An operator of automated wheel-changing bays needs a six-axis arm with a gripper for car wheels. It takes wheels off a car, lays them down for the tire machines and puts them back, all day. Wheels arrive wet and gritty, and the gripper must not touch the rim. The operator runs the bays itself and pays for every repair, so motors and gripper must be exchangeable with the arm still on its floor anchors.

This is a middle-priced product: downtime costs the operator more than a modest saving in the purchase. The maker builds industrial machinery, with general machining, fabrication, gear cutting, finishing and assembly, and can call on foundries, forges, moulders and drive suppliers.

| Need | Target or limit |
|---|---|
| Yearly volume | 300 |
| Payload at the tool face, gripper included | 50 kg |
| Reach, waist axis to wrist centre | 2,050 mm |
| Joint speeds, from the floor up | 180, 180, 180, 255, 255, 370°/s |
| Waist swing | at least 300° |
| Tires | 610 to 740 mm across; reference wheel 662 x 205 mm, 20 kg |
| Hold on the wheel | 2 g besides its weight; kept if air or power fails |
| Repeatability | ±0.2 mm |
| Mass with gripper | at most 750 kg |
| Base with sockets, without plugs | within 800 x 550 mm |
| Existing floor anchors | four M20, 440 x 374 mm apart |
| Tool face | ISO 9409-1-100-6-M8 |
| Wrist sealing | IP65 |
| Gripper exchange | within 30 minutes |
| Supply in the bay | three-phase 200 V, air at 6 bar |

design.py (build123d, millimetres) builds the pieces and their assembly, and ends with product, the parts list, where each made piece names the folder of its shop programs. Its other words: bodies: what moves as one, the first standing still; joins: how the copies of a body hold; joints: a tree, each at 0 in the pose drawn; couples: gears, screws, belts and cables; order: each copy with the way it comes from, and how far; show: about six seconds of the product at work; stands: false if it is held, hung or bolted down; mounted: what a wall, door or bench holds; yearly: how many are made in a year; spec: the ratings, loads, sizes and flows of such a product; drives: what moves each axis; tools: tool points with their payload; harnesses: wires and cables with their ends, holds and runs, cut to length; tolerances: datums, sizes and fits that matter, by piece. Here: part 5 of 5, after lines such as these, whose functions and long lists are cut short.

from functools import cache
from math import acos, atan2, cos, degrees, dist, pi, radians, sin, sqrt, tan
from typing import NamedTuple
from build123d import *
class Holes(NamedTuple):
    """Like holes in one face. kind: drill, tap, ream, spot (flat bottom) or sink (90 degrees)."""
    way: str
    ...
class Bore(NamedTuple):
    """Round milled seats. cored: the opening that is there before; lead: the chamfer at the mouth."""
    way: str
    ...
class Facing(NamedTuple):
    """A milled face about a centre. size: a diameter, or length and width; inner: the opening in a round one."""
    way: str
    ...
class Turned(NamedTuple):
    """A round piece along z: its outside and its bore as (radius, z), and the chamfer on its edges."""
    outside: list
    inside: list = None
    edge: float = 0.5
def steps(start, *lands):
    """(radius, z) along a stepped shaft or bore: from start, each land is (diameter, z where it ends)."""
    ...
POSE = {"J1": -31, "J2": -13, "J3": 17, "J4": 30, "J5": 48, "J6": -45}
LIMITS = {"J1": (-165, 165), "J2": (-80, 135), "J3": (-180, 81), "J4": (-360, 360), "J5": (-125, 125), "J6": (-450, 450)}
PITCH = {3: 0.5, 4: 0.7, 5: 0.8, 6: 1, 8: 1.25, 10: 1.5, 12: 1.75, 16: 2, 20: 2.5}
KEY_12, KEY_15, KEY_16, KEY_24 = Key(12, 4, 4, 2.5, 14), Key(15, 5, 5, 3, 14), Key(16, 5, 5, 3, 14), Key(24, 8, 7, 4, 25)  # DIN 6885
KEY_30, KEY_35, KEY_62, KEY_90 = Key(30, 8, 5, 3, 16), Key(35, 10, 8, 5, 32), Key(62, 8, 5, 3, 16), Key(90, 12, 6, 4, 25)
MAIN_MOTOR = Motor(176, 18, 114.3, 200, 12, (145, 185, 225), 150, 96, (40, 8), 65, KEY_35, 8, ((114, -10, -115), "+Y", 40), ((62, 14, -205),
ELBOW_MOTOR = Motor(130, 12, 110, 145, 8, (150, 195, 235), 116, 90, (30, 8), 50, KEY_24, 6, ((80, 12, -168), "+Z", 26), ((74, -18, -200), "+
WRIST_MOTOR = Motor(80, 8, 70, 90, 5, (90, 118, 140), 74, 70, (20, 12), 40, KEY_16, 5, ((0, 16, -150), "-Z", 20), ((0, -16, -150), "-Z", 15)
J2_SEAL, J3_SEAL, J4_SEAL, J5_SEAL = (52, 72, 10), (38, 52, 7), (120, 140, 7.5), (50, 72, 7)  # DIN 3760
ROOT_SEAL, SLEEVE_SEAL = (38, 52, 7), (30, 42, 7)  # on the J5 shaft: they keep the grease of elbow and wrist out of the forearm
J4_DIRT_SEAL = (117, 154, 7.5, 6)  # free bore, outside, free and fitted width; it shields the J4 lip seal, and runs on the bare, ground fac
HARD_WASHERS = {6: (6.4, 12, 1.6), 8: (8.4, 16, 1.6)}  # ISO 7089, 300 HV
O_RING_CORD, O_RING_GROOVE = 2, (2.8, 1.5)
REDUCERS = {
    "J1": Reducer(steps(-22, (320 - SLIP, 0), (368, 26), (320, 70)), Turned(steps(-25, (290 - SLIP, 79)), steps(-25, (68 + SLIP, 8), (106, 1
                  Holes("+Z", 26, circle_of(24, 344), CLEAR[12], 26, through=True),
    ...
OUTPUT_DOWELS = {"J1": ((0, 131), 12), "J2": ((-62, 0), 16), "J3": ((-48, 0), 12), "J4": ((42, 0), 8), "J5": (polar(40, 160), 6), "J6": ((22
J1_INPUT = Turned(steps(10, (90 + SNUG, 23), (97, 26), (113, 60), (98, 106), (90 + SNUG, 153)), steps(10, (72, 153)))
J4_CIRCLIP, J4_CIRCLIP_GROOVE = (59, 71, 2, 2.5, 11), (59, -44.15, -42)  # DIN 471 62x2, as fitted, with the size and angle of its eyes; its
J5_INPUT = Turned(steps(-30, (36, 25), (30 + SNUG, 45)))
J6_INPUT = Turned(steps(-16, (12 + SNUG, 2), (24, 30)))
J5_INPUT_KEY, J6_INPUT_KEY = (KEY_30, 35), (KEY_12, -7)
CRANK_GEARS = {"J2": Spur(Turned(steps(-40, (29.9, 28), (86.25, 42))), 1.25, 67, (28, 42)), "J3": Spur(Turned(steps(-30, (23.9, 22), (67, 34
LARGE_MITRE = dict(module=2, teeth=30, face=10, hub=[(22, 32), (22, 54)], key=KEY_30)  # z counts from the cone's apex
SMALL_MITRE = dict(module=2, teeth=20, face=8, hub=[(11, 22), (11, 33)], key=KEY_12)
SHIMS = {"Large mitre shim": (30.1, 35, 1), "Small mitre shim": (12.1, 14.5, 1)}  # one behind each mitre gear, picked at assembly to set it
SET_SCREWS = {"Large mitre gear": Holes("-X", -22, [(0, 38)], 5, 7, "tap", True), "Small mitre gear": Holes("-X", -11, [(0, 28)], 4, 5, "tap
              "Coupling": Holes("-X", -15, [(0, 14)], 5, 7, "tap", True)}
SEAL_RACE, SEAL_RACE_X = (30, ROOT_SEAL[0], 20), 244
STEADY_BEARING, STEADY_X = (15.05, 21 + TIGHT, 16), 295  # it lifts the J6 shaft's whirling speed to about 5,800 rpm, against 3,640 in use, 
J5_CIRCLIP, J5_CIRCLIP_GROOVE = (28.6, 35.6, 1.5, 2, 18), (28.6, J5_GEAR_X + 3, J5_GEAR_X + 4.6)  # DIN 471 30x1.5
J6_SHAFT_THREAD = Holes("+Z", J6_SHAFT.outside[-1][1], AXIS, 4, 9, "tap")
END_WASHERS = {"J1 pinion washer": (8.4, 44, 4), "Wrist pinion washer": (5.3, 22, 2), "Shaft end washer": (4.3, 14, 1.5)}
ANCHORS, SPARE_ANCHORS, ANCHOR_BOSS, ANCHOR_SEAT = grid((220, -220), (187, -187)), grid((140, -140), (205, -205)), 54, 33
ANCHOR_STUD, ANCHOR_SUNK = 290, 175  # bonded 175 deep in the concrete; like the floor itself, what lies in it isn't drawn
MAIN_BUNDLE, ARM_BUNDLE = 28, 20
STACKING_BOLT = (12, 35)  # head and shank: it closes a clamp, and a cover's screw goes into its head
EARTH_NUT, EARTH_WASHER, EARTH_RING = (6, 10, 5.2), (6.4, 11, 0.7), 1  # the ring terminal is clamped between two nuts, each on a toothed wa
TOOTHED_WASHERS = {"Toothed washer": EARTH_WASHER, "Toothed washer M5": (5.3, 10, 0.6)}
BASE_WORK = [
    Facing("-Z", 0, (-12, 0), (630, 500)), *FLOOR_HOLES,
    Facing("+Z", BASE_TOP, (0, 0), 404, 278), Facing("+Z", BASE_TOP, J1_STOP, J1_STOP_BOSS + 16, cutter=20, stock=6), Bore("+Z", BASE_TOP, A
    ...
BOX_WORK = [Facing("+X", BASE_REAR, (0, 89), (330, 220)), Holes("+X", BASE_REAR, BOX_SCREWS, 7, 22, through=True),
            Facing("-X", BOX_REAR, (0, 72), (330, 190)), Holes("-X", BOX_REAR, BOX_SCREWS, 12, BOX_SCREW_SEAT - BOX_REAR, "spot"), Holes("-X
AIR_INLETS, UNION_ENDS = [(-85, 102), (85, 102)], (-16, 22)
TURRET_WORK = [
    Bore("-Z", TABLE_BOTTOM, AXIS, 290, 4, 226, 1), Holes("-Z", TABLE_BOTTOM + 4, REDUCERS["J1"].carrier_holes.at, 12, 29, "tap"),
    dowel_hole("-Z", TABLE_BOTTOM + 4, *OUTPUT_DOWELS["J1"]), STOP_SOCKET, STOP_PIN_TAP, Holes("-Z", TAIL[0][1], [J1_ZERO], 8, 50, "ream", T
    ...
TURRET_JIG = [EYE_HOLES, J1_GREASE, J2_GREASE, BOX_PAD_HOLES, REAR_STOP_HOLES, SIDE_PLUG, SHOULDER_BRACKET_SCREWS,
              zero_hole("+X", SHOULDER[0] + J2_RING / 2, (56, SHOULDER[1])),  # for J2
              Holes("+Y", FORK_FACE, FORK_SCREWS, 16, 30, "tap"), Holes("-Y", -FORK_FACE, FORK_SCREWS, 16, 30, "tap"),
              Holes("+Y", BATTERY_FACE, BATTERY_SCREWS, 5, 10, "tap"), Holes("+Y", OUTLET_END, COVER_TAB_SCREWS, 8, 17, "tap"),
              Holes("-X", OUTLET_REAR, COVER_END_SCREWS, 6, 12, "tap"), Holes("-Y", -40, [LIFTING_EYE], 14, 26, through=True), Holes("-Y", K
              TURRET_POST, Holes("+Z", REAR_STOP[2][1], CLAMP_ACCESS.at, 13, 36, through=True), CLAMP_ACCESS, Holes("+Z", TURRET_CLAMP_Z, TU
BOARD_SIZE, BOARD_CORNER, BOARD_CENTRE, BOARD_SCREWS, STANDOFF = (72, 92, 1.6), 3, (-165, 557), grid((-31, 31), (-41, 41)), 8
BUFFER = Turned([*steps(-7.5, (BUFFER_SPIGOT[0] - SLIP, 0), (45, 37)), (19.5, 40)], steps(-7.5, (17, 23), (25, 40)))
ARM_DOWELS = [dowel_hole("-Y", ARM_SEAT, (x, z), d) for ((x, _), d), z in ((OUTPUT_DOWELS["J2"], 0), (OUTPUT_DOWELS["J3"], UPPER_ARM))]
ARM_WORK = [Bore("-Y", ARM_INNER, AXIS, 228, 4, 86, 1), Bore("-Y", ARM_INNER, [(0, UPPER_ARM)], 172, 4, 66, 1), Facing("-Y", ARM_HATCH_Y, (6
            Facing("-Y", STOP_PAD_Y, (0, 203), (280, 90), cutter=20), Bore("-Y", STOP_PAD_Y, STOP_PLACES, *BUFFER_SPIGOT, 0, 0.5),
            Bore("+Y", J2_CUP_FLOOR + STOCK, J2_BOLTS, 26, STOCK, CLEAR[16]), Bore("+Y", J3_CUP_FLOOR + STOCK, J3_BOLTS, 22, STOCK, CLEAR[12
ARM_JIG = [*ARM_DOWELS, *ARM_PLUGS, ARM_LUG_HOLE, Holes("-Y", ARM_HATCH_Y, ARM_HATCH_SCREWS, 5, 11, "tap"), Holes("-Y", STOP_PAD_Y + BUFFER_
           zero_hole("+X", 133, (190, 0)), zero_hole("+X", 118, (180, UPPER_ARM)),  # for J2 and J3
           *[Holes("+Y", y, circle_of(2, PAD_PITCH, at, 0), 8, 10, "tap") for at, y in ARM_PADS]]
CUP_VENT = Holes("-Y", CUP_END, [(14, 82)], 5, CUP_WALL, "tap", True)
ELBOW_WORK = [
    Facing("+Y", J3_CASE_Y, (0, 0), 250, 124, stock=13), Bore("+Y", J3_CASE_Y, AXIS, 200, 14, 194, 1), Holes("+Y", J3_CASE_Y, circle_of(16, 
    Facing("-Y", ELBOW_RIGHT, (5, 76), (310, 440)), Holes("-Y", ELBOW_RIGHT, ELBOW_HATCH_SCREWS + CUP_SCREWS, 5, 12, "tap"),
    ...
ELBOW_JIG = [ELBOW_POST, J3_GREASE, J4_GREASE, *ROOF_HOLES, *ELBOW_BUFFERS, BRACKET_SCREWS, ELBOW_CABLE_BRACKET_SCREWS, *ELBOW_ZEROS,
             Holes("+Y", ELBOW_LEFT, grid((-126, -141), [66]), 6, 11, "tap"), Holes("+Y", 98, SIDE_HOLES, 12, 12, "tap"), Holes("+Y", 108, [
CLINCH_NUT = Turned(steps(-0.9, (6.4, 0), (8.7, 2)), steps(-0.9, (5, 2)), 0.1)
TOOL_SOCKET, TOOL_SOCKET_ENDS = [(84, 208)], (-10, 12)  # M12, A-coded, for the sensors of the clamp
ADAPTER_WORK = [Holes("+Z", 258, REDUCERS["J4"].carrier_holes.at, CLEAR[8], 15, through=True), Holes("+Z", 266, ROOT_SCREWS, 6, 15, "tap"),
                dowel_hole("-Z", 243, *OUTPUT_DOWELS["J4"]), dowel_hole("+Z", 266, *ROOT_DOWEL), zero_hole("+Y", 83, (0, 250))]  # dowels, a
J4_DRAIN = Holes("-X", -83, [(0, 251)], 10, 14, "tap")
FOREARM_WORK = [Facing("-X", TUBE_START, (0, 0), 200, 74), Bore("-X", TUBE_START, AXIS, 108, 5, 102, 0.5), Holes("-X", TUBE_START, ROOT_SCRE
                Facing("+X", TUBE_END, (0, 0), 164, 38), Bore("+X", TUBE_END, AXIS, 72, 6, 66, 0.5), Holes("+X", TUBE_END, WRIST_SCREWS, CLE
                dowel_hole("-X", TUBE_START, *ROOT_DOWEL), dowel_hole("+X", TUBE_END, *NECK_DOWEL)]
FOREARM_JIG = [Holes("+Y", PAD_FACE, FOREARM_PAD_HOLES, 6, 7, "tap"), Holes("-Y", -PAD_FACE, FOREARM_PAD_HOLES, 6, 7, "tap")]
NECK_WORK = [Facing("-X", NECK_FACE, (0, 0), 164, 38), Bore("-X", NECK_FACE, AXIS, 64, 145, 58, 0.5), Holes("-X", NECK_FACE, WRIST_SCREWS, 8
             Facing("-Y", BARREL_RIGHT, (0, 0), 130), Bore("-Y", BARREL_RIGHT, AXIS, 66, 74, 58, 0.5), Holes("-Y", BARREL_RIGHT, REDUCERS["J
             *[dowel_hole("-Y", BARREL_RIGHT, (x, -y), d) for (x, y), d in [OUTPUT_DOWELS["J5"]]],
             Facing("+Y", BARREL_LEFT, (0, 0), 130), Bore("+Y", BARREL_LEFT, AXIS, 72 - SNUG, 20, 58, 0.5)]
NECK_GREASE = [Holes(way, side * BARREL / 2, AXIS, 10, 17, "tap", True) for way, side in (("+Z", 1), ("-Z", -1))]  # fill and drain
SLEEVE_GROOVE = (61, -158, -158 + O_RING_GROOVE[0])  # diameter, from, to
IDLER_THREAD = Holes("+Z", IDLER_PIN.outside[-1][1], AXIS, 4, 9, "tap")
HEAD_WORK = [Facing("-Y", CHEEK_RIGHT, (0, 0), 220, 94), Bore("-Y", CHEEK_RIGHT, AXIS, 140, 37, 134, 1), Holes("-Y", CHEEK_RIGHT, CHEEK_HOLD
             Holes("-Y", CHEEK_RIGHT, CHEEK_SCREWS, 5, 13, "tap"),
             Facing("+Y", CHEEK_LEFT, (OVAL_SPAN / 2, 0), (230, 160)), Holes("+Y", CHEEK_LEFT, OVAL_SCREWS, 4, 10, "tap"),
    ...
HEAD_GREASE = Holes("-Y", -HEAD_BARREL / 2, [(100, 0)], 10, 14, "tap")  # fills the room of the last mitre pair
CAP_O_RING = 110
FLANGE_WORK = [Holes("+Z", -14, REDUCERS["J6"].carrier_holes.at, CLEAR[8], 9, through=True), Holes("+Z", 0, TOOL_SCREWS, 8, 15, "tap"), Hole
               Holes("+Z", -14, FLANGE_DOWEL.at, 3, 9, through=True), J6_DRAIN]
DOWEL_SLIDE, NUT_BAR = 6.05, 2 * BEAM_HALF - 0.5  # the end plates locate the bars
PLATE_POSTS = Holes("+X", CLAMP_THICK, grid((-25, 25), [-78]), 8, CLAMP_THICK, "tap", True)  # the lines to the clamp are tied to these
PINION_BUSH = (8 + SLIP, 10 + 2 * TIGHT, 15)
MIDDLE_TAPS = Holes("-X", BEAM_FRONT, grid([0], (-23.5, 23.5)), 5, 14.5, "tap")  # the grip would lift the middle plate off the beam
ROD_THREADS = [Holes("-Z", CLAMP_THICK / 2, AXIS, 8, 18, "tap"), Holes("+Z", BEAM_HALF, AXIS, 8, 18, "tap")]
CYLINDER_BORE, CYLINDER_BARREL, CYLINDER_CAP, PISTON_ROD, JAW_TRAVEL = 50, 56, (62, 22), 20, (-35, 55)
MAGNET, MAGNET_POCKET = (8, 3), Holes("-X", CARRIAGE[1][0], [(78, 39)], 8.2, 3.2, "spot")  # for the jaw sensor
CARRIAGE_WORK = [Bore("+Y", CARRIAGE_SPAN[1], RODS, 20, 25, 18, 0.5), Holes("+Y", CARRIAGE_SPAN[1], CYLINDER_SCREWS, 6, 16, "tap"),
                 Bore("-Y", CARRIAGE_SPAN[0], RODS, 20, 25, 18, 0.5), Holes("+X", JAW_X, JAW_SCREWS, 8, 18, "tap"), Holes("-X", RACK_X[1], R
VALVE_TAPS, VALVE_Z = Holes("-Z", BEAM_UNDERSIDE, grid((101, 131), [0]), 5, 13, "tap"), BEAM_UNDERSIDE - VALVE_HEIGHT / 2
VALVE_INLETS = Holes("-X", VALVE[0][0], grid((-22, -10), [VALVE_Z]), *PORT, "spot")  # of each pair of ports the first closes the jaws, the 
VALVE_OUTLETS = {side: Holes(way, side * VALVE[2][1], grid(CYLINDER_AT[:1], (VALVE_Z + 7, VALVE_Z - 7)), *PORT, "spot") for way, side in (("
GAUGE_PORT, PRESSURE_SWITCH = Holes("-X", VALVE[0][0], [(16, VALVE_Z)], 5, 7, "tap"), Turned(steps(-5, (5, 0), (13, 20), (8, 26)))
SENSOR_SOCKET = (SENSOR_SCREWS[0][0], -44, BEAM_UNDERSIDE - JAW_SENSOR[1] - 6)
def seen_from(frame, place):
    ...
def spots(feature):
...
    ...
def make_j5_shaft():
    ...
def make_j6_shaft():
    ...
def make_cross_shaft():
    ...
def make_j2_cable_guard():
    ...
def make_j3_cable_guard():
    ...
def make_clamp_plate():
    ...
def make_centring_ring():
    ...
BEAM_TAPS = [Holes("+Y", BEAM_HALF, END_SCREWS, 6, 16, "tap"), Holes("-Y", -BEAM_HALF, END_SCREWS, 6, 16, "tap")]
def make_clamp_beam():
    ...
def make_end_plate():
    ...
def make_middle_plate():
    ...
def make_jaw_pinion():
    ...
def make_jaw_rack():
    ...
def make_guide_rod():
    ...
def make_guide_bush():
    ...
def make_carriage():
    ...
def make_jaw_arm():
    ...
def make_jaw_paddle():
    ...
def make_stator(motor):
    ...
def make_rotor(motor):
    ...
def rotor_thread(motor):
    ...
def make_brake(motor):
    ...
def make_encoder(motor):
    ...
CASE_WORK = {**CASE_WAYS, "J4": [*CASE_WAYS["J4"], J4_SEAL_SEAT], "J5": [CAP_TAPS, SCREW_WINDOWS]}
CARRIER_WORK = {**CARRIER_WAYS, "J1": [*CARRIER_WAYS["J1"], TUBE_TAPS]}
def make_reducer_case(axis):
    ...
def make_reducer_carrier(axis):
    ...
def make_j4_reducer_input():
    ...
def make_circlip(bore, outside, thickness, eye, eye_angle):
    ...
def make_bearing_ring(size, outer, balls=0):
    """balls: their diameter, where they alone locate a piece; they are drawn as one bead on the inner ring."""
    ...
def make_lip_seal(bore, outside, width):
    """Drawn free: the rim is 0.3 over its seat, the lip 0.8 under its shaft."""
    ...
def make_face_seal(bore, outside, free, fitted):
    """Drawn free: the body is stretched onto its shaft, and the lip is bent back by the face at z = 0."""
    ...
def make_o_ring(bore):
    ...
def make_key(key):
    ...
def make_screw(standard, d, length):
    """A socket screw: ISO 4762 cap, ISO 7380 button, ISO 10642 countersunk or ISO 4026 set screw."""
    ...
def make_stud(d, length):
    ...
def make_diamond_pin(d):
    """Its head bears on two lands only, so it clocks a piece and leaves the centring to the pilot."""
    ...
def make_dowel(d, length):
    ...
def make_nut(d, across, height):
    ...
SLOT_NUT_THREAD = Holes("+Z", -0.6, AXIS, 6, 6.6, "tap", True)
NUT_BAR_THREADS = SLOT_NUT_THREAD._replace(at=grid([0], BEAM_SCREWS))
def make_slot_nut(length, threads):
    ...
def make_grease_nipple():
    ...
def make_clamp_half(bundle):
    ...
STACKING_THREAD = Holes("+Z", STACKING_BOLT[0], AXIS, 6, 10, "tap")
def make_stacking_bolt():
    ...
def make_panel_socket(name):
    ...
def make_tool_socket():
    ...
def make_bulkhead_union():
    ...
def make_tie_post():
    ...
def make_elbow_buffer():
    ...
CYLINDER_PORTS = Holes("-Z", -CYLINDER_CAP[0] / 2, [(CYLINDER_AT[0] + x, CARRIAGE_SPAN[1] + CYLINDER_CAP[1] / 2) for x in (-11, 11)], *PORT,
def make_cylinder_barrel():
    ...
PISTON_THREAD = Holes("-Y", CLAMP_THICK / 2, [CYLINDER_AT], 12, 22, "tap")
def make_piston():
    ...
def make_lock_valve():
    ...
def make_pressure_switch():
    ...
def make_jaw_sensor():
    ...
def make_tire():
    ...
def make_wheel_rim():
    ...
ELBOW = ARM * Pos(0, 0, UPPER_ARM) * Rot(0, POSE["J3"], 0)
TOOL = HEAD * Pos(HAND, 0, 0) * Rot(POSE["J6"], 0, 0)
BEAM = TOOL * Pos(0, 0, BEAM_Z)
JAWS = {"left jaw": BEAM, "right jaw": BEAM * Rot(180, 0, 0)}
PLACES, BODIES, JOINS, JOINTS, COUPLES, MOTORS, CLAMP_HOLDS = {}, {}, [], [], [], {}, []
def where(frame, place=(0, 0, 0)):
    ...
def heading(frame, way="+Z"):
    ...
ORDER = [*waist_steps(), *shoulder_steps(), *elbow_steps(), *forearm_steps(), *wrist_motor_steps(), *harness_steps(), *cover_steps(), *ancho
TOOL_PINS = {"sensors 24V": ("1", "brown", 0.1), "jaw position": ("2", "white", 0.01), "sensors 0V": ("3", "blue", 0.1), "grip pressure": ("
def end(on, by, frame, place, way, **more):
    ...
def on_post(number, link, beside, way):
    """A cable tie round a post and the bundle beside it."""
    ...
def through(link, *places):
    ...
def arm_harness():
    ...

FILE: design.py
def clamp_lines():
    """Two hoses, each in a braid with a sensor's cable, hang free under the forearm; their spare length lies in a loop behind the elbow.
    Wound to the ends of J4 and J6 they bend tighter than such lines should, so a cell's program keeps short of these."""
    ends = {"socket": end("Tool socket-1", "M12 4", PLACES["Tool socket"][0], (0, 0, TOOL_SOCKET_ENDS[1]), "+Z", exit=heading(ELBOW, "-Y")),  # an angled plug with two outlets
            "jaw position": end("Jaw sensor-1", "M8 3", BEAM, SENSOR_SOCKET, "-Z", keyed="ring marked J"),
            "grip pressure": end("Pressure switch-1", "M8 3", PLACES["Pressure switch"][0], (0, 0, PRESSURE_SWITCH.outside[-1][1]), "+Z", keyed="ring marked P")}
    holds, cables = {"roof": on_post(3, ELBOW, (0, 12, -4), "-X"), "roof rear": on_post(4, ELBOW, (0, 12, 0), (-3, 0, -1))}, []
    runs = [["socket", 170, *through(ELBOW, (82, 140, 328), (68, 90, 342)), "roof", 140, "roof rear"]]
    loop = [(-205, 74, 280), (-275, 84, 220), (-255, 88, 150), (-192, 88, 158), (-178, 86, 255), (-120, 40, 325), (0, 36, 345), (125, 55, 343)]
    sag = [(235, 115, 260), (305, 125, 60), (440, 110, -205), (670, 60, -385), (860, 0, -365)]
    for k, side, signal, lead, length, tail in ((1, -1, "jaw position", 245, 2350, 60), (2, 1, "grip pressure", 260, 2370, 90)):
        union, valve, post = f"union {k}", f"valve {k}", f"plate {k}"
        ends[union] = end(f"Bulkhead union-{k + 2}", "fitting", PLACES["Bulkhead union"][k + 1], (0, 0, UNION_ENDS[1]), "+Z", exit=heading(ELBOW, (2 - k, -1, 0)))
        ends[valve] = end("Lock valve-1", "fitting", BEAM * spots(VALVE_INLETS)[k - 1], (0, 0, 0), "+Z")
        holds[post] = on_post(k + 4, TOOL, (0, -10 * side, 0), "+Z")
        runs += [[union, lead, *through(ELBOW, (126 + 12 * side, 170, 328), (92 + 12 * side, 98, 342)), "roof"],
                 {"via": ["roof rear", length, *through(ELBOW * Pos(0, 6 * side, 4 * side), *loop, *sag), post], "cover": "braid"}, [post, 120, valve], [post, tail, signal]]
        cables += [{"kind": "black PU hose 6x4", "d": 6, "from": union, "to": valve},
                   {"kind": "3x0.14 robot cable", "d": 3.5, "from": "socket", "to": signal,
                    "cores": [[net, TOOL_PINS[net][0], pin, colour, TOOL_PINS[net][2]] for net, pin, colour in (("sensors 24V", "1", "brown"), ("sensors 0V", "3", "blue"), (signal, "4", "black"))]}]
    return {"name": "Clamp lines", "ends": ends, "holds": holds, "runs": runs, "cables": cables}


def jaw_hose(number, side, port):
    """Piped on the bench, with the gripper off the plate."""
    valve, cylinder = BEAM * spots(VALVE_OUTLETS[side])[port], PLACES["Cylinder barrel"][number - 1] * spots(CYLINDER_PORTS)[port]
    ends = {"valve": end("Lock valve-1", "fitting", valve, (0, 0, 0), "+Z"), "cylinder": end(f"Cylinder barrel-{number}", "fitting", cylinder, (0, 0, 0), "+Z")}
    (x, _, z), (depth, y, _) = (seen_from(BEAM, frame.position) for frame in (valve, cylinder))
    return {"name": f"Jaw {number} air {port + 1}", "after": "Lock valve-1", "ends": ends, "cables": [{"kind": "black PU hose 6x4", "d": 6, "from": "valve", "to": "cylinder"}],
            "runs": [["valve", 280 + 20 * port, *through(BEAM, (x, side * 95, z - 25), (depth, y - side * 35, z - 65)), "cylinder"]]}


HARNESSES = [arm_harness(), clamp_lines(), *[jaw_hose(number, side, port) for number, side in ((1, 1), (2, -1)) for port in (0, 1)]]


def placed(name, piece):
    return [frame * piece for frame in PLACES[name]]


if __name__ == "__main__":
    assembly = Compound(children=[
        *placed("Base", make_base()),  # Base
        *placed("Centre gear", make_centre_gear()),  # Centre gear
        *placed("Cable tube", make_cable_tube()),  # Cable tube
        *placed("J1 pinion", make_j1_pinion()),  # J1 pinion
        *placed("Turret", make_turret()),  # Turret
        *placed("Stop pin", make_stop_pin()),  # Stop pin
        *placed("Grease nipple", make_grease_nipple()),  # Grease nipple
        *placed("Tie post", make_tie_post()),  # Tie post
        *placed("Connector box", make_connector_box()),  # Connector box
        *placed("Connector panel", make_connector_panel()),  # Connector panel
        *placed("Panel socket", make_panel_socket("Panel socket")),  # Panel socket
        *placed("Signal socket", make_panel_socket("Signal socket")),  # Signal socket
        *placed("Bulkhead union", make_bulkhead_union()),  # Bulkhead union
        *placed("J2 input gear", make_j2_input_gear()),  # J2 input gear
        *placed("Upper arm", make_upper_arm()),  # Upper arm
        *placed("Elbow housing", make_elbow_housing()),  # Elbow housing
        *placed("J3 input gear", make_j3_input_gear()),  # J3 input gear
        *placed("Elbow buffer", make_elbow_buffer()),  # Elbow buffer
        *placed("Coupling", make_coupling()),  # Coupling
        *placed("Motor spacer", make_motor_spacer()),  # Motor spacer
        *placed("J5 pinion", make_j5_pinion()),  # J5 pinion
        *placed("J4 pinion", make_j4_pinion()),  # J4 pinion
        *placed("J4 gear", make_j4_gear()),  # J4 gear
        *placed("Forearm adapter", make_forearm_adapter()),  # Forearm adapter
        *placed("Forearm", make_forearm()),  # Forearm
        *placed("Wrist neck", make_wrist_neck()),  # Wrist neck
        *placed("Wrist head", make_wrist_head()),  # Wrist head
        *placed("Wrist cap", make_wrist_cap()),  # Wrist cap
        *placed("Bearing cartridge", make_bearing_cartridge()),  # Bearing cartridge
        *placed("Cross shaft", make_cross_shaft()),  # Cross shaft
        *placed("Head gear", make_head_gear()),  # Head gear
        *placed("Idler pin", make_idler_pin()),  # Idler pin
        *placed("Idler gear", make_idler_gear()),  # Idler gear
        *placed("Oval gasket", make_oval_gasket()),  # Oval gasket
        *placed("Oval cover", make_oval_cover()),  # Oval cover
        *placed("Tool flange", make_tool_flange()),  # Tool flange
        *placed("J5 shaft", make_j5_shaft()),  # J5 shaft
        *placed("Bearing sleeve", make_bearing_sleeve()),  # Bearing sleeve
        *placed("J6 shaft", make_j6_shaft()),  # J6 shaft
        *placed("J5 gear", make_j5_gear()),  # J5 gear
        *placed("Shoulder cable bracket", make_shoulder_cable_bracket()),  # Shoulder cable bracket
        *placed("Arm cable bracket", make_arm_cable_bracket()),  # Arm cable bracket
        *placed("Elbow cable bracket", make_elbow_cable_bracket()),  # Elbow cable bracket
        *placed("Stacking bolt", make_stacking_bolt()),  # Stacking bolt
        *placed("Battery plate", make_battery_plate()),  # Battery plate
        *placed("J2 cable guard", make_j2_cable_guard()),  # J2 cable guard
        *placed("J3 cable guard", make_j3_cable_guard()),  # J3 cable guard
        *placed("Arm hatch", make_arm_hatch()),  # Arm hatch
        *placed("Shoulder cover", make_shoulder_cover()),  # Shoulder cover
        *placed("Cover strip", make_cover_strip()),  # Cover strip
        *placed("Elbow bracket", make_elbow_bracket()),  # Elbow bracket
        *placed("Elbow cover", make_elbow_cover()),  # Elbow cover
        *placed("Battery board", make_battery_board()),  # Battery board
        *placed("Motor lid", make_motor_lid()),  # Motor lid
        *placed("Motor cup", make_motor_cup()),  # Motor cup
        *placed("Elbow hatch", make_elbow_hatch()),  # Elbow hatch
        *placed("Rear cover", make_rear_cover()),  # Rear cover
        *placed("Middle plate", make_middle_plate()),  # Middle plate
        *placed("Carriage", make_carriage()),  # Carriage
        *placed("Guide bush", make_guide_bush()),  # Guide bush
        *placed("Cylinder barrel", make_cylinder_barrel()),  # Cylinder barrel
        *placed("Guide rod", make_guide_rod()),  # Guide rod
        *placed("Jaw arm", make_jaw_arm()),  # Jaw arm
        *placed("Jaw paddle", make_jaw_paddle()),  # Jaw paddle
        *placed("Jaw rack", make_jaw_rack()),  # Jaw rack
        *placed("Jaw pinion", make_jaw_pinion()),  # Jaw pinion
        *placed("Pinion bush", plain_ring(*PINION_BUSH)),  # Pinion bush
        *placed("Slot nut", make_slot_nut(16, SLOT_NUT_THREAD)),  # Slot nut
        *placed("Nut bar", make_slot_nut(NUT_BAR, NUT_BAR_THREADS)),  # Nut bar
        *placed("Clamp beam", make_clamp_beam()),  # Clamp beam
        *placed("End plate", make_end_plate()),  # End plate
        *placed("Clamp plate", make_clamp_plate()),  # Clamp plate
        *placed("Centring ring", make_centring_ring()),  # Centring ring
        *placed("Lock valve", make_lock_valve()),  # Lock valve
        *placed("Pressure switch", make_pressure_switch()),  # Pressure switch
        *placed("Jaw sensor", make_jaw_sensor()),  # Jaw sensor

        *placed("Sensor magnet", turned(Turned(steps(0, MAGNET), edge=0.1))),  # Sensor magnet
        *placed("Tool socket", make_tool_socket()),  # Tool socket
        *placed("Tire", make_tire()),  # Tire
        *placed("Wheel rim", make_wheel_rim()),  # Wheel rim
        *placed("Cable clamp half 28", make_clamp_half(MAIN_BUNDLE)),  # Cable clamp half 28
        *placed("Cable clamp half 20", make_clamp_half(ARM_BUNDLE)),  # Cable clamp half 20
        *placed("Earth stud", make_screw("ISO4762", 6, 35)),  # Earth stud
        *placed("Toothed washer", plain_ring(*EARTH_WASHER)),  # Toothed washer
        *placed("Toothed washer M5", plain_ring(*TOOTHED_WASHERS["Toothed washer M5"])),  # Toothed washer M5
        *placed("Hardened washer M6", plain_ring(*HARD_WASHERS[6], edge=0.05)),  # Hardened washer M6
        *placed("Hardened washer M8", plain_ring(*HARD_WASHERS[8], edge=0.05)),  # Hardened washer M8
        *placed("Earth nut", make_nut(*EARTH_NUT)),  # Earth nut
        *placed("Stop buffer", turned(BUFFER)),  # Stop buffer
        *placed("J1 reducer case", make_reducer_case("J1")),  # J1 reducer case
        *placed("J1 reducer carrier", make_reducer_carrier("J1")),  # J1 reducer carrier
        *placed("J1 reducer main bearing", plain_ring(*REDUCERS["J1"].bearing)),  # J1 reducer main bearing
        *placed("Bearing 6818 inner ring", make_bearing_ring("6818", outer=False, balls=7)),  # Bearing 6818 inner ring
        *placed("Bearing 6818 outer ring", make_bearing_ring("6818", outer=True, balls=7)),  # Bearing 6818 outer ring
        *placed("J1 reducer input", keyed_shaft(J1_INPUT, [(KEY_90, 121)], mode=Mode.ADD)),  # J1 reducer input
        *placed("Main motor stator", make_stator(MAIN_MOTOR)),  # Main motor stator
        *placed("Main motor brake", make_brake(MAIN_MOTOR)),  # Main motor brake
        *placed("Main motor encoder", make_encoder(MAIN_MOTOR)),  # Main motor encoder
        *placed("Main motor rotor", make_rotor(MAIN_MOTOR)),  # Main motor rotor
        *placed("J1 pinion washer", plain_ring(*END_WASHERS["J1 pinion washer"])),  # J1 pinion washer
        *placed("Bulkhead nut", make_nut(14, 17, 4)),  # Bulkhead nut
        *placed("Anchor stud", make_stud(20, ANCHOR_STUD - ANCHOR_SUNK)),  # Anchor stud
        *placed("Anchor washer", plain_ring(21, 37, 3)),  # Anchor washer
        *placed("Anchor nut", make_nut(20, 30, 18)),  # Anchor nut
        *placed("J2 reducer crank", spur_gear(CRANK_GEARS["J2"])),  # J2 reducer crank
        *placed("J2 reducer case", make_reducer_case("J2")),  # J2 reducer case
        *placed("J2 reducer carrier", make_reducer_carrier("J2")),  # J2 reducer carrier
        *placed("J2 reducer main bearing", plain_ring(*REDUCERS["J2"].bearing)),  # J2 reducer main bearing
        *placed("J2 lip seal", make_lip_seal(*J2_SEAL)),  # J2 lip seal
        *placed("J3 reducer crank", spur_gear(CRANK_GEARS["J3"])),  # J3 reducer crank
        *placed("J3 reducer case", make_reducer_case("J3")),  # J3 reducer case
        *placed("J3 reducer carrier", make_reducer_carrier("J3")),  # J3 reducer carrier
        *placed("J3 reducer main bearing", plain_ring(*REDUCERS["J3"].bearing)),  # J3 reducer main bearing
        *placed("Elbow motor stator", make_stator(ELBOW_MOTOR)),  # Elbow motor stator
        *placed("Elbow motor brake", make_brake(ELBOW_MOTOR)),  # Elbow motor brake
        *placed("Elbow motor encoder", make_encoder(ELBOW_MOTOR)),  # Elbow motor encoder
        *placed("Elbow motor rotor", make_rotor(ELBOW_MOTOR)),  # Elbow motor rotor
        *placed("J3 lip seal", make_lip_seal(*J3_SEAL)),  # J3 lip seal
        *placed("Wrist motor stator", make_stator(WRIST_MOTOR)),  # Wrist motor stator
        *placed("Wrist motor brake", make_brake(WRIST_MOTOR)),  # Wrist motor brake
        *placed("Wrist motor encoder", make_encoder(WRIST_MOTOR)),  # Wrist motor encoder
        *placed("Wrist motor rotor", make_rotor(WRIST_MOTOR)),  # Wrist motor rotor
        *placed("Wrist pinion washer", plain_ring(*END_WASHERS["Wrist pinion washer"])),  # Wrist pinion washer
        *placed("J4 reducer input", make_j4_reducer_input()),  # J4 reducer input
        *placed("J4 gear circlip", make_circlip(*J4_CIRCLIP)),  # J4 gear circlip
        *placed("J5 gear circlip", make_circlip(*J5_CIRCLIP)),  # J5 gear circlip
        *placed("J4 reducer case", make_reducer_case("J4")),  # J4 reducer case
        *placed("J4 reducer carrier", make_reducer_carrier("J4")),  # J4 reducer carrier
        *placed("J4 reducer main bearing", plain_ring(*REDUCERS["J4"].bearing)),  # J4 reducer main bearing
        *placed("J4 face seal", make_face_seal(*J4_DIRT_SEAL)),  # J4 face seal
        *placed("J4 lip seal", make_lip_seal(*J4_SEAL)),  # J4 lip seal
        *placed("Bearing 6910 inner ring", make_bearing_ring("6910", outer=False, balls=6)),  # Bearing 6910 inner ring
        *placed("Bearing 6910 outer ring", make_bearing_ring("6910", outer=True, balls=6)),  # Bearing 6910 outer ring
        *placed("J5 lip seal", make_lip_seal(*J5_SEAL)),  # J5 lip seal
        *placed("Root lip seal", make_lip_seal(*ROOT_SEAL)),  # Root lip seal
        *placed("Sleeve lip seal", make_lip_seal(*SLEEVE_SEAL)),  # Sleeve lip seal
        *placed("Motor lip seal", make_lip_seal(*WRIST_MOTOR.seal)),  # Motor lip seal
        *placed("Seal race", plain_ring(*SEAL_RACE)),  # Seal race
        *placed("Bearing 6808 inner ring", make_bearing_ring("6808", outer=False, balls=3.2)),  # Bearing 6808 inner ring
        *placed("Bearing 6808 outer ring", make_bearing_ring("6808", outer=True, balls=3.2)),  # Bearing 6808 outer ring
        *placed("Large mitre shim", plain_ring(*SHIMS["Large mitre shim"])),  # Large mitre shim
        *placed("Small mitre shim", plain_ring(*SHIMS["Small mitre shim"])),  # Small mitre shim
        *placed("J5 reducer input", keyed_shaft(J5_INPUT, [J5_INPUT_KEY])),  # J5 reducer input
        *placed("J5 reducer case", make_reducer_case("J5")),  # J5 reducer case
        *placed("J5 reducer carrier", make_reducer_carrier("J5")),  # J5 reducer carrier
        *placed("J5 reducer main bearing", plain_ring(*REDUCERS["J5"].bearing)),  # J5 reducer main bearing
        *placed("Large mitre gear", mitre_gear(SET_SCREWS["Large mitre gear"], **LARGE_MITRE)),  # Large mitre gear
        *placed("Bearing 6001 inner ring", make_bearing_ring("6001", outer=False)),  # Bearing 6001 inner ring
        *placed("Bearing 6001 outer ring", make_bearing_ring("6001", outer=True)),  # Bearing 6001 outer ring
        *placed("Key 4x4", make_key(KEY_12)),  # Key 4x4
        *placed("Small mitre gear", mitre_gear(SET_SCREWS["Small mitre gear"], **SMALL_MITRE)),  # Small mitre gear
        *placed("Bearing 6900 inner ring", make_bearing_ring("6900", outer=False)),  # Bearing 6900 inner ring
        *placed("Bearing 6900 outer ring", make_bearing_ring("6900", outer=True)),  # Bearing 6900 outer ring
        *placed("Shaft end washer", plain_ring(*END_WASHERS["Shaft end washer"])),  # Shaft end washer
        *placed("J6 reducer input", keyed_shaft(J6_INPUT, [J6_INPUT_KEY])),  # J6 reducer input
        *placed("J6 reducer case", make_reducer_case("J6")),  # J6 reducer case
        *placed("J6 reducer carrier", make_reducer_carrier("J6")),  # J6 reducer carrier
        *placed("J6 reducer main bearing", plain_ring(*REDUCERS["J6"].bearing)),  # J6 reducer main bearing
        *placed("Bearing 6906 inner ring", make_bearing_ring("6906", outer=False)),  # Bearing 6906 inner ring
        *placed("Bearing 6906 outer ring", make_bearing_ring("6906", outer=True)),  # Bearing 6906 outer ring
        *placed("Key 8x5", make_key(KEY_30)),  # Key 8x5
        *placed("Steady bearing", plain_ring(*STEADY_BEARING)),  # Steady bearing
        *placed("Bearing 6801 inner ring", make_bearing_ring("6801", outer=False)),  # Bearing 6801 inner ring
        *placed("Bearing 6801 outer ring", make_bearing_ring("6801", outer=True)),  # Bearing 6801 outer ring
        *placed("Key 5x5", make_key(KEY_15)),  # Key 5x5
        *placed("Standoff", plain_ring(3, 4.2, STANDOFF)),  # Standoff
        *placed("Clinch nut", turned(CLINCH_NUT)),  # Clinch nut
        *placed("Cylinder piston", make_piston()),  # Cylinder piston
        *placed("Dowel", turned(Turned(steps(0, (8, 20))))),  # Dowel
        *placed("Dowel 6x20", make_dowel(6, 20)),  # Dowel 6x20
        *placed("Dowel 8x40", make_dowel(8, 40)),  # Dowel 8x40
        *placed("Diamond pin 6", make_diamond_pin(6)),  # Diamond pin 6
        *placed("Diamond pin 8", make_diamond_pin(8)),  # Diamond pin 8
        *placed("Diamond pin 12", make_diamond_pin(12)),  # Diamond pin 12
        *placed("Diamond pin 16", make_diamond_pin(16)),  # Diamond pin 16
        *placed("O-ring 324", make_o_ring(324)),  # O-ring 324
        *placed("O-ring 234", make_o_ring(234)),  # O-ring 234
        *placed("O-ring 65", make_o_ring(65)),  # O-ring 65
        *placed("O-ring 268", make_o_ring(268)),  # O-ring 268
        *placed("O-ring 208", make_o_ring(208)),  # O-ring 208
        *placed("O-ring 203", make_o_ring(203)),  # O-ring 203
        *placed("O-ring 158", make_o_ring(158)),  # O-ring 158
        *placed("O-ring 108", make_o_ring(108)),  # O-ring 108
        *placed("O-ring 144", make_o_ring(144)),  # O-ring 144
        *placed("O-ring 90", make_o_ring(90)),  # O-ring 90
        *placed("O-ring 106", make_o_ring(106)),  # O-ring 106
        *placed("O-ring 28", make_o_ring(28)),  # O-ring 28
        *placed("O-ring 110", make_o_ring(CAP_O_RING)),  # O-ring 110
        *placed("O-ring 61", make_o_ring(SLEEVE_GROOVE[0])),  # O-ring 61
        *placed("Cap screw M3x8", make_screw("ISO4762", 3, 8)),  # Cap screw M3x8
        *placed("Set screw M4x5, thread lock", make_screw("ISO4026", 4, 5)),  # Set screw M4x5, thread lock
        *placed("Cap screw M4x8", make_screw("ISO4762", 4, 8)),  # Cap screw M4x8
        *placed("Button screw M4x8, thread lock", make_screw("ISO7380", 4, 8)),  # Button screw M4x8, thread lock
        *placed("Cap screw M4x12", make_screw("ISO4762", 4, 12)),  # Cap screw M4x12
        *placed("Cap screw M4x16", make_screw("ISO4762", 4, 16)),  # Cap screw M4x16
        *placed("Cap screw M4x20, thread lock", make_screw("ISO4762", 4, 20)),  # Cap screw M4x20, thread lock
        *placed("Set screw M5x6, thread lock", make_screw("ISO4026", 5, 6)),  # Set screw M5x6, thread lock
        *placed("Cap screw M5x8", make_screw("ISO4762", 5, 8)),  # Cap screw M5x8
        *placed("Cap screw M5x12", make_screw("ISO4762", 5, 12)),  # Cap screw M5x12
        *placed("Button screw M5x12", make_screw("ISO7380", 5, 12)),  # Button screw M5x12
        *placed("Cap screw M5x16, thread lock", make_screw("ISO4762", 5, 16)),  # Cap screw M5x16, thread lock
        *placed("Cap screw M5x16", make_screw("ISO4762", 5, 16)),  # Cap screw M5x16
        *placed("Cap screw M5x20", make_screw("ISO4762", 5, 20)),  # Cap screw M5x20
        *placed("Cap screw M5x20, thread lock", make_screw("ISO4762", 5, 20)),  # Cap screw M5x20, thread lock
        *placed("Cap screw M5x25", make_screw("ISO4762", 5, 25)),  # Cap screw M5x25
        *placed("Cap screw M5x25, thread lock", make_screw("ISO4762", 5, 25)),  # Cap screw M5x25, thread lock
        *placed("Cap screw M5x35, thread lock", make_screw("ISO4762", 5, 35)),  # Cap screw M5x35, thread lock
        *placed("Cap screw M5x40", make_screw("ISO4762", 5, 40)),  # Cap screw M5x40
        *placed("Cap screw M5x55, thread lock", make_screw("ISO4762", 5, 55)),  # Cap screw M5x55, thread lock
        *placed("Button screw M6x12", make_screw("ISO7380", 6, 12)),  # Button screw M6x12
        *placed("Cap screw M6x12", make_screw("ISO4762", 6, 12)),  # Cap screw M6x12
        *placed("Cap screw M6x14", make_screw("ISO4762", 6, 14)),  # Cap screw M6x14
        *placed("Cap screw M6x16", make_screw("ISO4762", 6, 16)),  # Cap screw M6x16
        *placed("Cap screw M6x20", make_screw("ISO4762", 6, 20)),  # Cap screw M6x20
        *placed("Button screw M6x25", make_screw("ISO7380", 6, 25)),  # Button screw M6x25
        *placed("Cap screw M6x30", make_screw("ISO4762", 6, 30)),  # Cap screw M6x30
        *placed("Cap screw M6x30, thread lock", make_screw("ISO4762", 6, 30)),  # Cap screw M6x30, thread lock
        *placed("Cap screw M6x35", make_screw("ISO4762", 6, 35)),  # Cap screw M6x35
        *placed("Cap screw M6x45", make_screw("ISO4762", 6, 45)),  # Cap screw M6x45
        *placed("Cap screw M6x70", make_screw("ISO4762", 6, 70)),  # Cap screw M6x70
        *placed("Cap screw M6x90, thread lock", make_screw("ISO4762", 6, 90)),  # Cap screw M6x90, thread lock
        *placed("Cap screw M8x16", make_screw("ISO4762", 8, 16)),  # Cap screw M8x16
        *placed("Cap screw M8x20", make_screw("ISO4762", 8, 20)),  # Cap screw M8x20
        *placed("Cap screw M8x30, thread lock", make_screw("ISO4762", 8, 30)),  # Cap screw M8x30, thread lock
        *placed("Button screw M8x25", make_screw("ISO7380", 8, 25)),  # Button screw M8x25
        *placed("Countersunk screw M8x25", make_screw("ISO10642", 8, 25)),  # Countersunk screw M8x25
        *placed("Cap screw M8x30", make_screw("ISO4762", 8, 30)),  # Cap screw M8x30
        *placed("Button screw M8x30", make_screw("ISO7380", 8, 30)),  # Button screw M8x30
        *placed("Cap screw M8x35, thread lock", make_screw("ISO4762", 8, 35)),  # Cap screw M8x35, thread lock
        *placed("Stud M8x40, thread lock", make_stud(8, 40)),  # Stud M8x40, thread lock
        *placed("Cap screw M8x90, thread lock", make_screw("ISO4762", 8, 90)),  # Cap screw M8x90, thread lock
        *placed("Screw plug M10x10, thread lock", make_screw("ISO4026", 10, 10)),  # Screw plug M10x10, thread lock
        *placed("Cap screw M10x40", make_screw("ISO4762", 10, 40)),  # Cap screw M10x40
        *placed("Screw plug M12x12, thread lock", make_screw("ISO4026", 12, 12)),  # Screw plug M12x12, thread lock
        *placed("Cap screw M12x16", make_screw("ISO4762", 12, 16)),  # Cap screw M12x16
        *placed("Cap screw M12x35", make_screw("ISO4762", 12, 35)),  # Cap screw M12x35
        *placed("Cap screw M12x40", make_screw("ISO4762", 12, 40)),  # Cap screw M12x40
        *placed("Cap screw M12x45", make_screw("ISO4762", 12, 45)),  # Cap screw M12x45
        *placed("Stud M12x50, thread lock", make_stud(12, 50)),  # Stud M12x50, thread lock
        *placed("Cap screw M12x120", make_screw("ISO4762", 12, 120)),  # Cap screw M12x120
        *placed("Cap screw M12x130", make_screw("ISO4762", 12, 130)),  # Cap screw M12x130
        *placed("Screw plug M16x12, thread lock", make_screw("ISO4026", 16, 12)),  # Screw plug M16x12, thread lock
        *placed("Cap screw M16x25", make_screw("ISO4762", 16, 25)),  # Cap screw M16x25
        *placed("Cap screw M16x50", make_screw("ISO4762", 16, 50)),  # Cap screw M16x50
        *placed("Cap screw M16x55", make_screw("ISO4762", 16, 55)),  # Cap screw M16x55
    ])

WHITE, BLACK, BLACK_ANODISED, DARK_STEEL, AMBER = "#e9e5df paint", "black paint", "#151515 anodised aluminium", "blackened steel", "#d9962b plastic"
IRON, CAST_ALUMINIUM, ALUMINIUM, GEAR_STEEL, SHEET_STEEL = "ductile iron", "aluminium A356", "aluminium 6061-T6", "case-hardening steel 16MnCr5", "steel DC01"


def tapped(*features):
    return [{"male": False, "d": f.d, "pitch": PITCH[f.d], "from": where(frame), "to": where(frame, (0, 0, -f.depth))}
            for f in features if isinstance(f, Holes) and f.kind == "tap" for frame in spots(f)]


def male(d, pitch, length):
    return [{"male": True, "d": d, "pitch": pitch, "from": [0, 0, 0], "to": [0, 0, -length]}]


def made(material, finish, **pieces):
    return {name.replace("_", " "): {"folder": name.lower(), "material": material, "finish": finish, "threads": tapped(*features)} for name, features in pieces.items()}


def bought(name, finish, material, grams, threads=()):
    return {"bought": name, "finish": finish, "material": material, "grams": grams, "threads": list(threads)}


def motor_pieces(size, kind, name, grams):
    finishes = {"stator": BLACK, "rotor": "steel", "brake": BLACK, "encoder": "black plastic"}
    return {f"{size} motor {part}": bought(name, finish, "steel", mass, tapped(rotor_thread(kind)) * (part == "rotor")) for (part, finish), mass in zip(finishes.items(), grams)}


def reducer_pieces(axis, name, finish, grams):
    threads = {"case": tapped(*CASE_WORK.get(axis, [])), "carrier": tapped(REDUCERS[axis].carrier_holes, *CARRIER_WORK.get(axis, [])),
               "main bearing": [], "crank" if axis in CRANK_GEARS else "input": []}
    return {f"{axis} reducer {part}": bought(name, finish if part == "case" else DARK_STEEL if part == "carrier" else "steel", "steel", mass, threads[part]) for part, mass in zip(threads, grams)}


def pilots_held(work, zone):
    """The finished seats of a casting are H7; a tight one is held about its size as drawn. Seats, dowel holes and the faces round them set the gears' meshes, and are held in a zone."""
    seats = [f for f in work if isinstance(f, Bore) and f.lead or isinstance(f, Holes) and f.kind == "ream"]
    faces = {f[:2]: f for f in seats if isinstance(f, Bore) and f.d > 60 and any(isinstance(g, Facing) and g[:2] == f[:2] for g in work)}
    return {"general": "ISO 2768-mK",
            "features": [{"at": where(frame, (0, 0, -min(f.depth / 2, 15))), "d": f.d, "size": "H7" if f.d >= round(f.d, 1) else "JS6", "position": zone} for f in seats for frame in spots(f)]
            + [{"at": where(spots(f)[0], (f.d / 2 + 2.5, 0, 0)), "place": 0.05} for f in faces.values()]}


def move_to(seconds, **angles):
    return {"move": {axis: angle - POSE[axis] for axis, angle in angles.items()}, "seconds": seconds}


SCREW_STANDARDS = {"Cap screw": "ISO4762", "Button screw": "ISO7380", "Countersunk screw": "ISO10642", "Screw plug": "ISO4026", "Set screw": "ISO4026", "Stud": "ROD"}
BRIGHT_SCREWS = ("M4x8", "M4x12", "M5x8", "M5x12", "M5x16", "M5x20", "M5x25", "M6x25", "M6x30", "M8x25", "M8x35")
PIECES = {
    **made(IRON, WHITE, Base=BASE_WORK, Turret=TURRET_WORK + TURRET_JIG, Upper_arm=ARM_JIG, Wrist_neck=NECK_WORK + NECK_GREASE, Wrist_head=[*HEAD_WORK, HEAD_GREASE]),
    **made(CAST_ALUMINIUM, WHITE, Connector_box=BOX_WORK, Motor_lid=[], Elbow_housing=ELBOW_WORK + ELBOW_JIG, Motor_cup=[CUP_VENT], Rear_cover=[], Forearm=FOREARM_JIG),
    **made("mild steel S235", WHITE, Connector_panel=[PANEL_TAPS]), **made(SHEET_STEEL, WHITE, Battery_plate=[], Shoulder_cover=[], Arm_hatch=[], Elbow_hatch=[], Elbow_cover=[]),
    **made(SHEET_STEEL, BLACK, Elbow_bracket=[]), **made("mild steel S235", BLACK, Cover_strip=[]),
    **made(ALUMINIUM, WHITE, Wrist_cap=[], Oval_cover=[]), **made("steel C45", WHITE, Forearm_adapter=[*ADAPTER_WORK, J4_DRAIN]), **made("steel C45", DARK_STEEL, Stop_pin=[]),
    **made(GEAR_STEEL, "steel", J1_pinion=[], Centre_gear=[], J2_input_gear=[], J3_input_gear=[], J4_pinion=[], J5_pinion=[], J4_gear=[], J5_gear=[], Head_gear=[], Idler_gear=[]),
    **made("alloy steel 42CrMo4", "steel", J5_shaft=[], J6_shaft=[J6_SHAFT_THREAD], Cross_shaft=[], Idler_pin=[IDLER_THREAD]),
    **made("steel C45", DARK_STEEL, Cable_tube=[], Coupling=[SET_SCREWS["Coupling"]], Bearing_sleeve=[], Bearing_cartridge=[], Tool_flange=FLANGE_WORK, Centring_ring=[]),
    **made(ALUMINIUM, "aluminium", Motor_spacer=[], Clamp_plate=[PLATE_POSTS], Jaw_arm=[], Jaw_paddle=[]), **made(ALUMINIUM, BLACK_ANODISED, End_plate=[], Middle_plate=[MIDDLE_TAPS, VALVE_TAPS]),
    **made("aluminium 6063-T6", BLACK_ANODISED, Clamp_beam=BEAM_TAPS, Carriage=CARRIAGE_WORK),
    **made("hardened shaft steel", "steel", Guide_rod=ROD_THREADS), **made("phosphor bronze", "bronze", Guide_bush=[]),
    **made("rubber NBR", "black rubber", Oval_gasket=[], J2_cable_guard=[], J3_cable_guard=[]), **made("FR4", "green plastic", Battery_board=[]),
    **made("mild steel S235", "zinc steel", Shoulder_cable_bracket=[SHOULDER_CLAMP_TAPS], Arm_cable_bracket=[ARM_CLAMP_TAPS], Elbow_cable_bracket=[ELBOW_CLAMP_TAPS]),
    **made("steel C45", DARK_STEEL, Jaw_rack=[]), **made(GEAR_STEEL, "steel", Jaw_pinion=[]),
    **motor_pieces("Main", MAIN_MOTOR, "AC servo motor 200 V 4.5 kW, 28.6 N m, 71 N m peak, 4500 rpm top, with 24 V brake 35 N m and absolute encoder, IP65 with its plugs fitted", (14500, 6500, 3500, 500)),
    **motor_pieces("Elbow", ELBOW_MOTOR, "AC servo motor 200 V 2.5 kW, 12 N m, 36 N m peak, 4500 rpm top, with 24 V brake 16 N m and absolute encoder", (7200, 3000, 1900, 400)),
    **motor_pieces("Wrist", WRIST_MOTOR, "AC servo motor 200 V 1 kW, 3.2 N m, 9.5 N m peak, 5000 rpm top, with 24 V brake 3.8 N m and absolute encoder", (2000, 800, 700, 150)),
    **reducer_pieces("J1", "hollow cycloidal reducer, 200C class, ratio 50, with angular contact main bearings and oil seal", "#4a443e paint", (17000, 35000, 1300, 2600)),
    **reducer_pieces("J2", "cycloidal reducer, 320E class, ratio 142, with angular contact main bearings and oil seal", WHITE, (12500, 25000, 750, 1100)),
    **reducer_pieces("J3", "cycloidal reducer, 160N class, ratio 138, with angular contact main bearings and oil seal", WHITE, (5200, 10200, 320, 480)),
    **reducer_pieces("J4", "hollow cycloidal reducer, size 160, ratio 41, with two taper roller main bearings 32920 back to back", WHITE, (4700, 3600, 1150, 1700)),
    **reducer_pieces("J5", "flat cycloidal reducer, size 140, ratio 41, with crossed roller bearings and oil seal", WHITE, (3000, 2900, 240, 380)),
    **reducer_pieces("J6", "flat cycloidal reducer, size 110, ratio 59, with crossed roller bearings and oil seal", WHITE, (1600, 1050, 160, 110)),
    **{f"Bearing {size} {ring} ring": {"bought": f"BEARING {size}"} if grams is None else bought(f"deep groove ball bearing {size}" + {"6906": "-2RS", "6808": " C3"}.get(size, ""), "steel", "steel", grams)
       for size, grams in (("6818", 140), ("6910", 65), ("6808", 16), ("6906", 23), ("6001", None), ("6801", None), ("6900", None)) for ring in ("inner", "outer")},
    **{name: {"bought": f"{SCREW_STANDARDS[kind]} {size}", "finish": "zinc steel" if size in BRIGHT_SCREWS else DARK_STEEL}
       for name in PLACES for kind, _, size in [name.partition(",")[0].rpartition(" ")] if kind in SCREW_STANDARDS},
    **{name: {"bought": f"ORING {name.split()[1]}x{O_RING_CORD}", "material": "rubber NBR"} for name in PLACES if name.startswith("O-ring")},
    **{f"Key {key.width}x{key.height}": bought(f"parallel key DIN 6885 {key.width}x{key.height}x{key.length}", "steel", "steel", round(key.width * key.height * key.length / 140, 1)) for key in (KEY_12, KEY_15, KEY_30)},
    **{name: bought(f"hardened dowel pin ISO 8734 {d}x{length}", "steel", "steel", round(d * d * length / 162, 1))
       for name in PLACES if name.startswith("Dowel ") for d, length in [map(int, name.split()[1].split("x"))]},
    **{f"Diamond pin {d}": bought(f"hardened diamond locating pin {d}x{2 * d}, shank m6", "steel", "steel", round(d ** 3 / 93, 1)) for _, d in OUTPUT_DOWELS.values()},
    "Large mitre gear": bought("hardened stock mitre gear, module 2, 30 teeth, keyed bore 30", "steel", "steel", 230, tapped(SET_SCREWS["Large mitre gear"])),
    "Small mitre gear": bought("hardened stock mitre gear, module 2, 20 teeth, keyed bore 12", "steel", "steel", 65, tapped(SET_SCREWS["Small mitre gear"])),
    "Large mitre shim": bought("shim ring 30x35, 0.7 to 1.3 thick in steps of 0.05", "steel", "steel", 2),
    "Small mitre shim": bought("shim ring 12x14.5, 0.7 to 1.3 thick in steps of 0.05", "steel", "steel", 0.4),
    "Steady bearing": bought("sealed drawn cup needle bearing HK1516-2RS", "steel", "steel", 15),
    "Seal race": bought("hardened and plunge-ground inner ring 30x38x20", "steel", "steel", 67),
    "J2 lip seal": bought("radial shaft seal 52x72x10", "black rubber", "rubber FKM", 35),
    "J3 lip seal": bought("radial shaft seal 38x52x7", "black rubber", "rubber FKM", 14),
    "J4 lip seal": bought("radial shaft seal 120x140x7.5", "black rubber", "rubber FKM", 55),
    "J4 face seal": bought("axial shaft seal 120x154x7.5", "black rubber", "rubber NBR", 45),
    "J4 gear circlip": {**bought("circlip DIN 471 62x2", DARK_STEEL, "spring steel", 15), "flexible": True},
    "J5 gear circlip": {**bought("circlip DIN 471 30x1.5", DARK_STEEL, "spring steel", 3), "flexible": True},
    **{f"Hardened washer M{d}": {"bought": f"ISO7089 M{d}", "finish": "zinc steel"} for d in HARD_WASHERS},
    "J5 lip seal": bought("radial shaft seal 50x72x7 with dust lip", "black rubber", "rubber NBR", 28),
    "Root lip seal": bought("radial shaft seal 38x52x7", "black rubber", "rubber FKM", 14),
    "Sleeve lip seal": bought("radial shaft seal 30x42x7", "black rubber", "rubber FKM", 10),
    "Motor lip seal": bought("radial shaft seal 20x35x7", "black rubber", "rubber FKM", 9),
    "J1 pinion washer": bought("shaft end washer 8.4x44x4", DARK_STEEL, "steel", 45),
    "Wrist pinion washer": bought("shaft end washer 5.3x22x2", DARK_STEEL, "steel", 6),
    "Shaft end washer": bought("shaft end washer 4.3x14x1.5", DARK_STEEL, "steel", 1.6),
    "Toothed washer": bought("toothed lock washer DIN 6798 A 6.4", "zinc steel", "steel", 0.4),
    "Toothed washer M5": bought("toothed lock washer DIN 6798 A 5.3", "zinc steel", "steel", 0.3),
    "Stop buffer": bought("stop buffer 45x40, urethane jacket on a steel core with foot and 30 spigot", AMBER, "steel", 260),
    "Elbow buffer": bought("stop pad 60x34x18, urethane on a steel plate", AMBER, "steel", 110),
    "Grease nipple": bought("grease nipple DIN 71412 M10", "zinc steel", "steel", 9, male(10, 1.5, 8)),
    "Cable clamp half 28": bought("cable clamp half, bore 28, with steel sleeves", "black plastic", "PA6", 20),
    "Cable clamp half 20": bought("cable clamp half, bore 20, with steel sleeves", "black plastic", "PA6", 18),

    "Stacking bolt": bought("stacking bolt M6x35 for cable clamps", "zinc steel", "steel", 15, male(6, 1, STACKING_BOLT[1]) + tapped(STACKING_THREAD)),
    "Panel socket": bought("heavy-duty bulkhead housing 24 B, earthed frame, four modules of 40 and 70 A for J1 to J3, two of 12 x 10 A for wrist and brakes, two levers", "grey paint", "aluminium", 380),
    "Signal socket": bought("heavy-duty bulkhead housing 10 B with three modules of 12 x 10 A, two levers", "grey paint", "aluminium", 210),
    "Tool socket": bought("panel socket M12, A-coded, 4 poles, M14x1 thread, solder cups", "black plastic", "brass", 20, male(14, 1, -TOOL_SOCKET_ENDS[0])),
    "Bulkhead union": bought("push-in bulkhead union M14x1, 6 mm hose", "black plastic", "brass", 25, male(14, 1, 16)),
    "Bulkhead nut": bought("lock nut M14x1", "zinc steel", "brass", 4, [{"male": False, "d": 14, "pitch": 1, "from": [0, 0, 0], "to": [0, 0, 4]}]),
    "Tie post": bought("cable tie post M8", "zinc steel", "steel", 25, male(8, 1.25, 8)),
    "Slot nut": bought("T-slot nut M6, 25 series", "zinc steel", "steel", 6, tapped(SLOT_NUT_THREAD)),
    "Nut bar": bought("T-slot nut bar, 25 series, cut to length and tapped 8 x M6", "zinc steel", "steel", 280, tapped(NUT_BAR_THREADS)),
    "Pinion bush": bought("wrapped plain bearing 8x10x15, steel backed, PTFE and bronze lined", "bronze", "steel", 3),
    "Cylinder barrel": bought("double-acting air cylinder, bore 50, stroke 90, 6 bar", "aluminium", "aluminium", 520),
    "Cylinder piston": bought("double-acting air cylinder, bore 50, stroke 90, 6 bar", "chrome", "steel", 390, tapped(PISTON_THREAD)),
    "Lock valve": bought("manifold with double pilot check valve, 10 bar", BLACK_ANODISED, "aluminium", 260, tapped(GAUGE_PORT)),
    "Pressure switch": bought("electronic pressure switch 24 V, PNP, set to 4.5 bar, M5 port, M8 plug", "black plastic", "brass", 18, male(5, PITCH[5], 5)),
    "Jaw sensor": bought("magnetic position sensor 24 V, 100 mm range, 0 to 10 V, M8 plug", BLACK_ANODISED, "aluminium", 90),
    "Sensor magnet": {"bought": "MAGNET {}x{}".format(*MAGNET)},
    "Standoff": {"bought": f"STANDOFF M3x{STANDOFF}"}, "Clinch nut": {"bought": "CLINCH M5"},
    "Dowel": {"bought": "ISO2338 8x20"},  # m6, so tight in its H7 hole; drawn at its plain size
    "Earth stud": {"bought": "ISO4762 M6x35", "finish": "zinc steel"}, "Earth nut": {"bought": "ISO4032 M6", "finish": "zinc steel"},
    "Anchor stud": bought(f"bonded floor anchor stud M20, class 8.8, {ANCHOR_STUD} long", "zinc steel", "steel", 280, male(20, PITCH[20], ANCHOR_STUD - ANCHOR_SUNK)),  # its mass above the floor
    "Anchor washer": {"bought": "ISO7089 M20"}, "Anchor nut": {"bought": "ISO4032 M20"},
    "Tire": {**bought("car wheel 205/50 R18", "black rubber", "rubber", 10500), "prop": True},
    "Wheel rim": {**bought("car wheel 205/50 R18", "#1c1c1e paint", "aluminium", 9500), "prop": True},
}
# rated and peak torque at the joint (motor x ratio x an efficiency of 0.74 to 0.86; J1 and J2 are held to their reducers' limits) and speed
RATINGS = {"J1": (1960, 4900, 180), "J2": (3130, 7800, 180), "J3": (1420, 3900, 180), "J4": (220, 650, 255), "J5": (215, 640, 255), "J6": (140, 400, 370)}
JAW_FORCE = 980  # 6 bar on the rod side of a 50 mm piston; after the friction of the bushes about 720 N reach each paddle
# The serrated paddles hold with about 2 x 720 x 0.8 = 1,150 N, nearly six times the wheel's weight; the wheel must stay under 2 g besides its weight, and the controller's safety-rated limit for that has still to be worked out.

product = {
    "name": "Six-axis tire handling robot arm with wheel clamp",
    "yearly": 300,
    "pieces": PIECES,
    "bodies": BODIES,
    "joins": JOINS,
    "joints": sorted(JOINTS, key=lambda joint: joint["name"] not in LIMITS),
    "couples": COUPLES,
    "drives": [{"joint": axis, "by": [MOTORS[axis]["stator"], MOTORS[axis]["rotor"]], "rated": rated, "peak": peak, "speed": speed, "brake": True, **({"with": before} if before else {})}
               for (axis, (rated, peak, speed)), before in zip(RATINGS.items(), (None, None, None, None, "J4", "J5"))]
    + [{"joint": jaw, "by": [f"Cylinder piston-{k}", f"Cylinder barrel-{k}"], "rated": JAW_FORCE, "peak": JAW_FORCE, "speed": 100} for k, jaw in enumerate(JAWS, 1)],
    "tools": [{"on": "Tool flange-1", "at": where(TOOL), "payload_kg": 50}],
    "harnesses": HARNESSES,
    "order": ORDER,
    "show": [move_to(1.6, J1=-60, J2=20, J3=19, J4=0, J5=-39, J6=0),
             move_to(0.7, J6=90),
             move_to(1.3, J1=15, J2=-8, J3=8, J5=90, J6=0),
             move_to(1.5, J1=106, J2=37, J3=16.3, J5=36.7),
             {"move": {"left jaw": JAW_TRAVEL[1]}, "seconds": 0.6}, {"move": {"left jaw": 0}, "seconds": 0.6},
             move_to(1.6, **POSE)],
    "spec": {"grams": 662000, "volts": 200, "watts": 3500,  # 640 kg of arm, and an estimate of 22 kg for the clamp
             "mates": [["Tool flange-1", "PCD 100"]],
             "flows": [{"of": "air", "bar": 6, "in": where(union, (0, 0, UNION_ENDS[1] - 2)), "out": where(BEAM * port, (0, 0, -2)), "bore": 4}
                       for union, port in zip(PLACES["Bulkhead union"], spots(VALVE_INLETS))]},
    "tolerances": {"Base": pilots_held(BASE_WORK, 0.05), "Turret": pilots_held(TURRET_WORK, 0.08), "Upper arm": pilots_held(ARM_WORK + ARM_DOWELS, 0.12),
                   "Elbow housing": pilots_held(ELBOW_WORK, 0.05), "Forearm": pilots_held(FOREARM_WORK, 0.1), "Wrist neck": pilots_held(NECK_WORK, 0.04),
                   "Wrist head": pilots_held(HEAD_WORK, 0.04), "together": [["Clamp plate", "Clamp beam"]]},
    "stands": False,
    "mounted": ["Base-1", *[f"Anchor stud-{k + 1}" for k in range(len(ANCHORS))]],
}
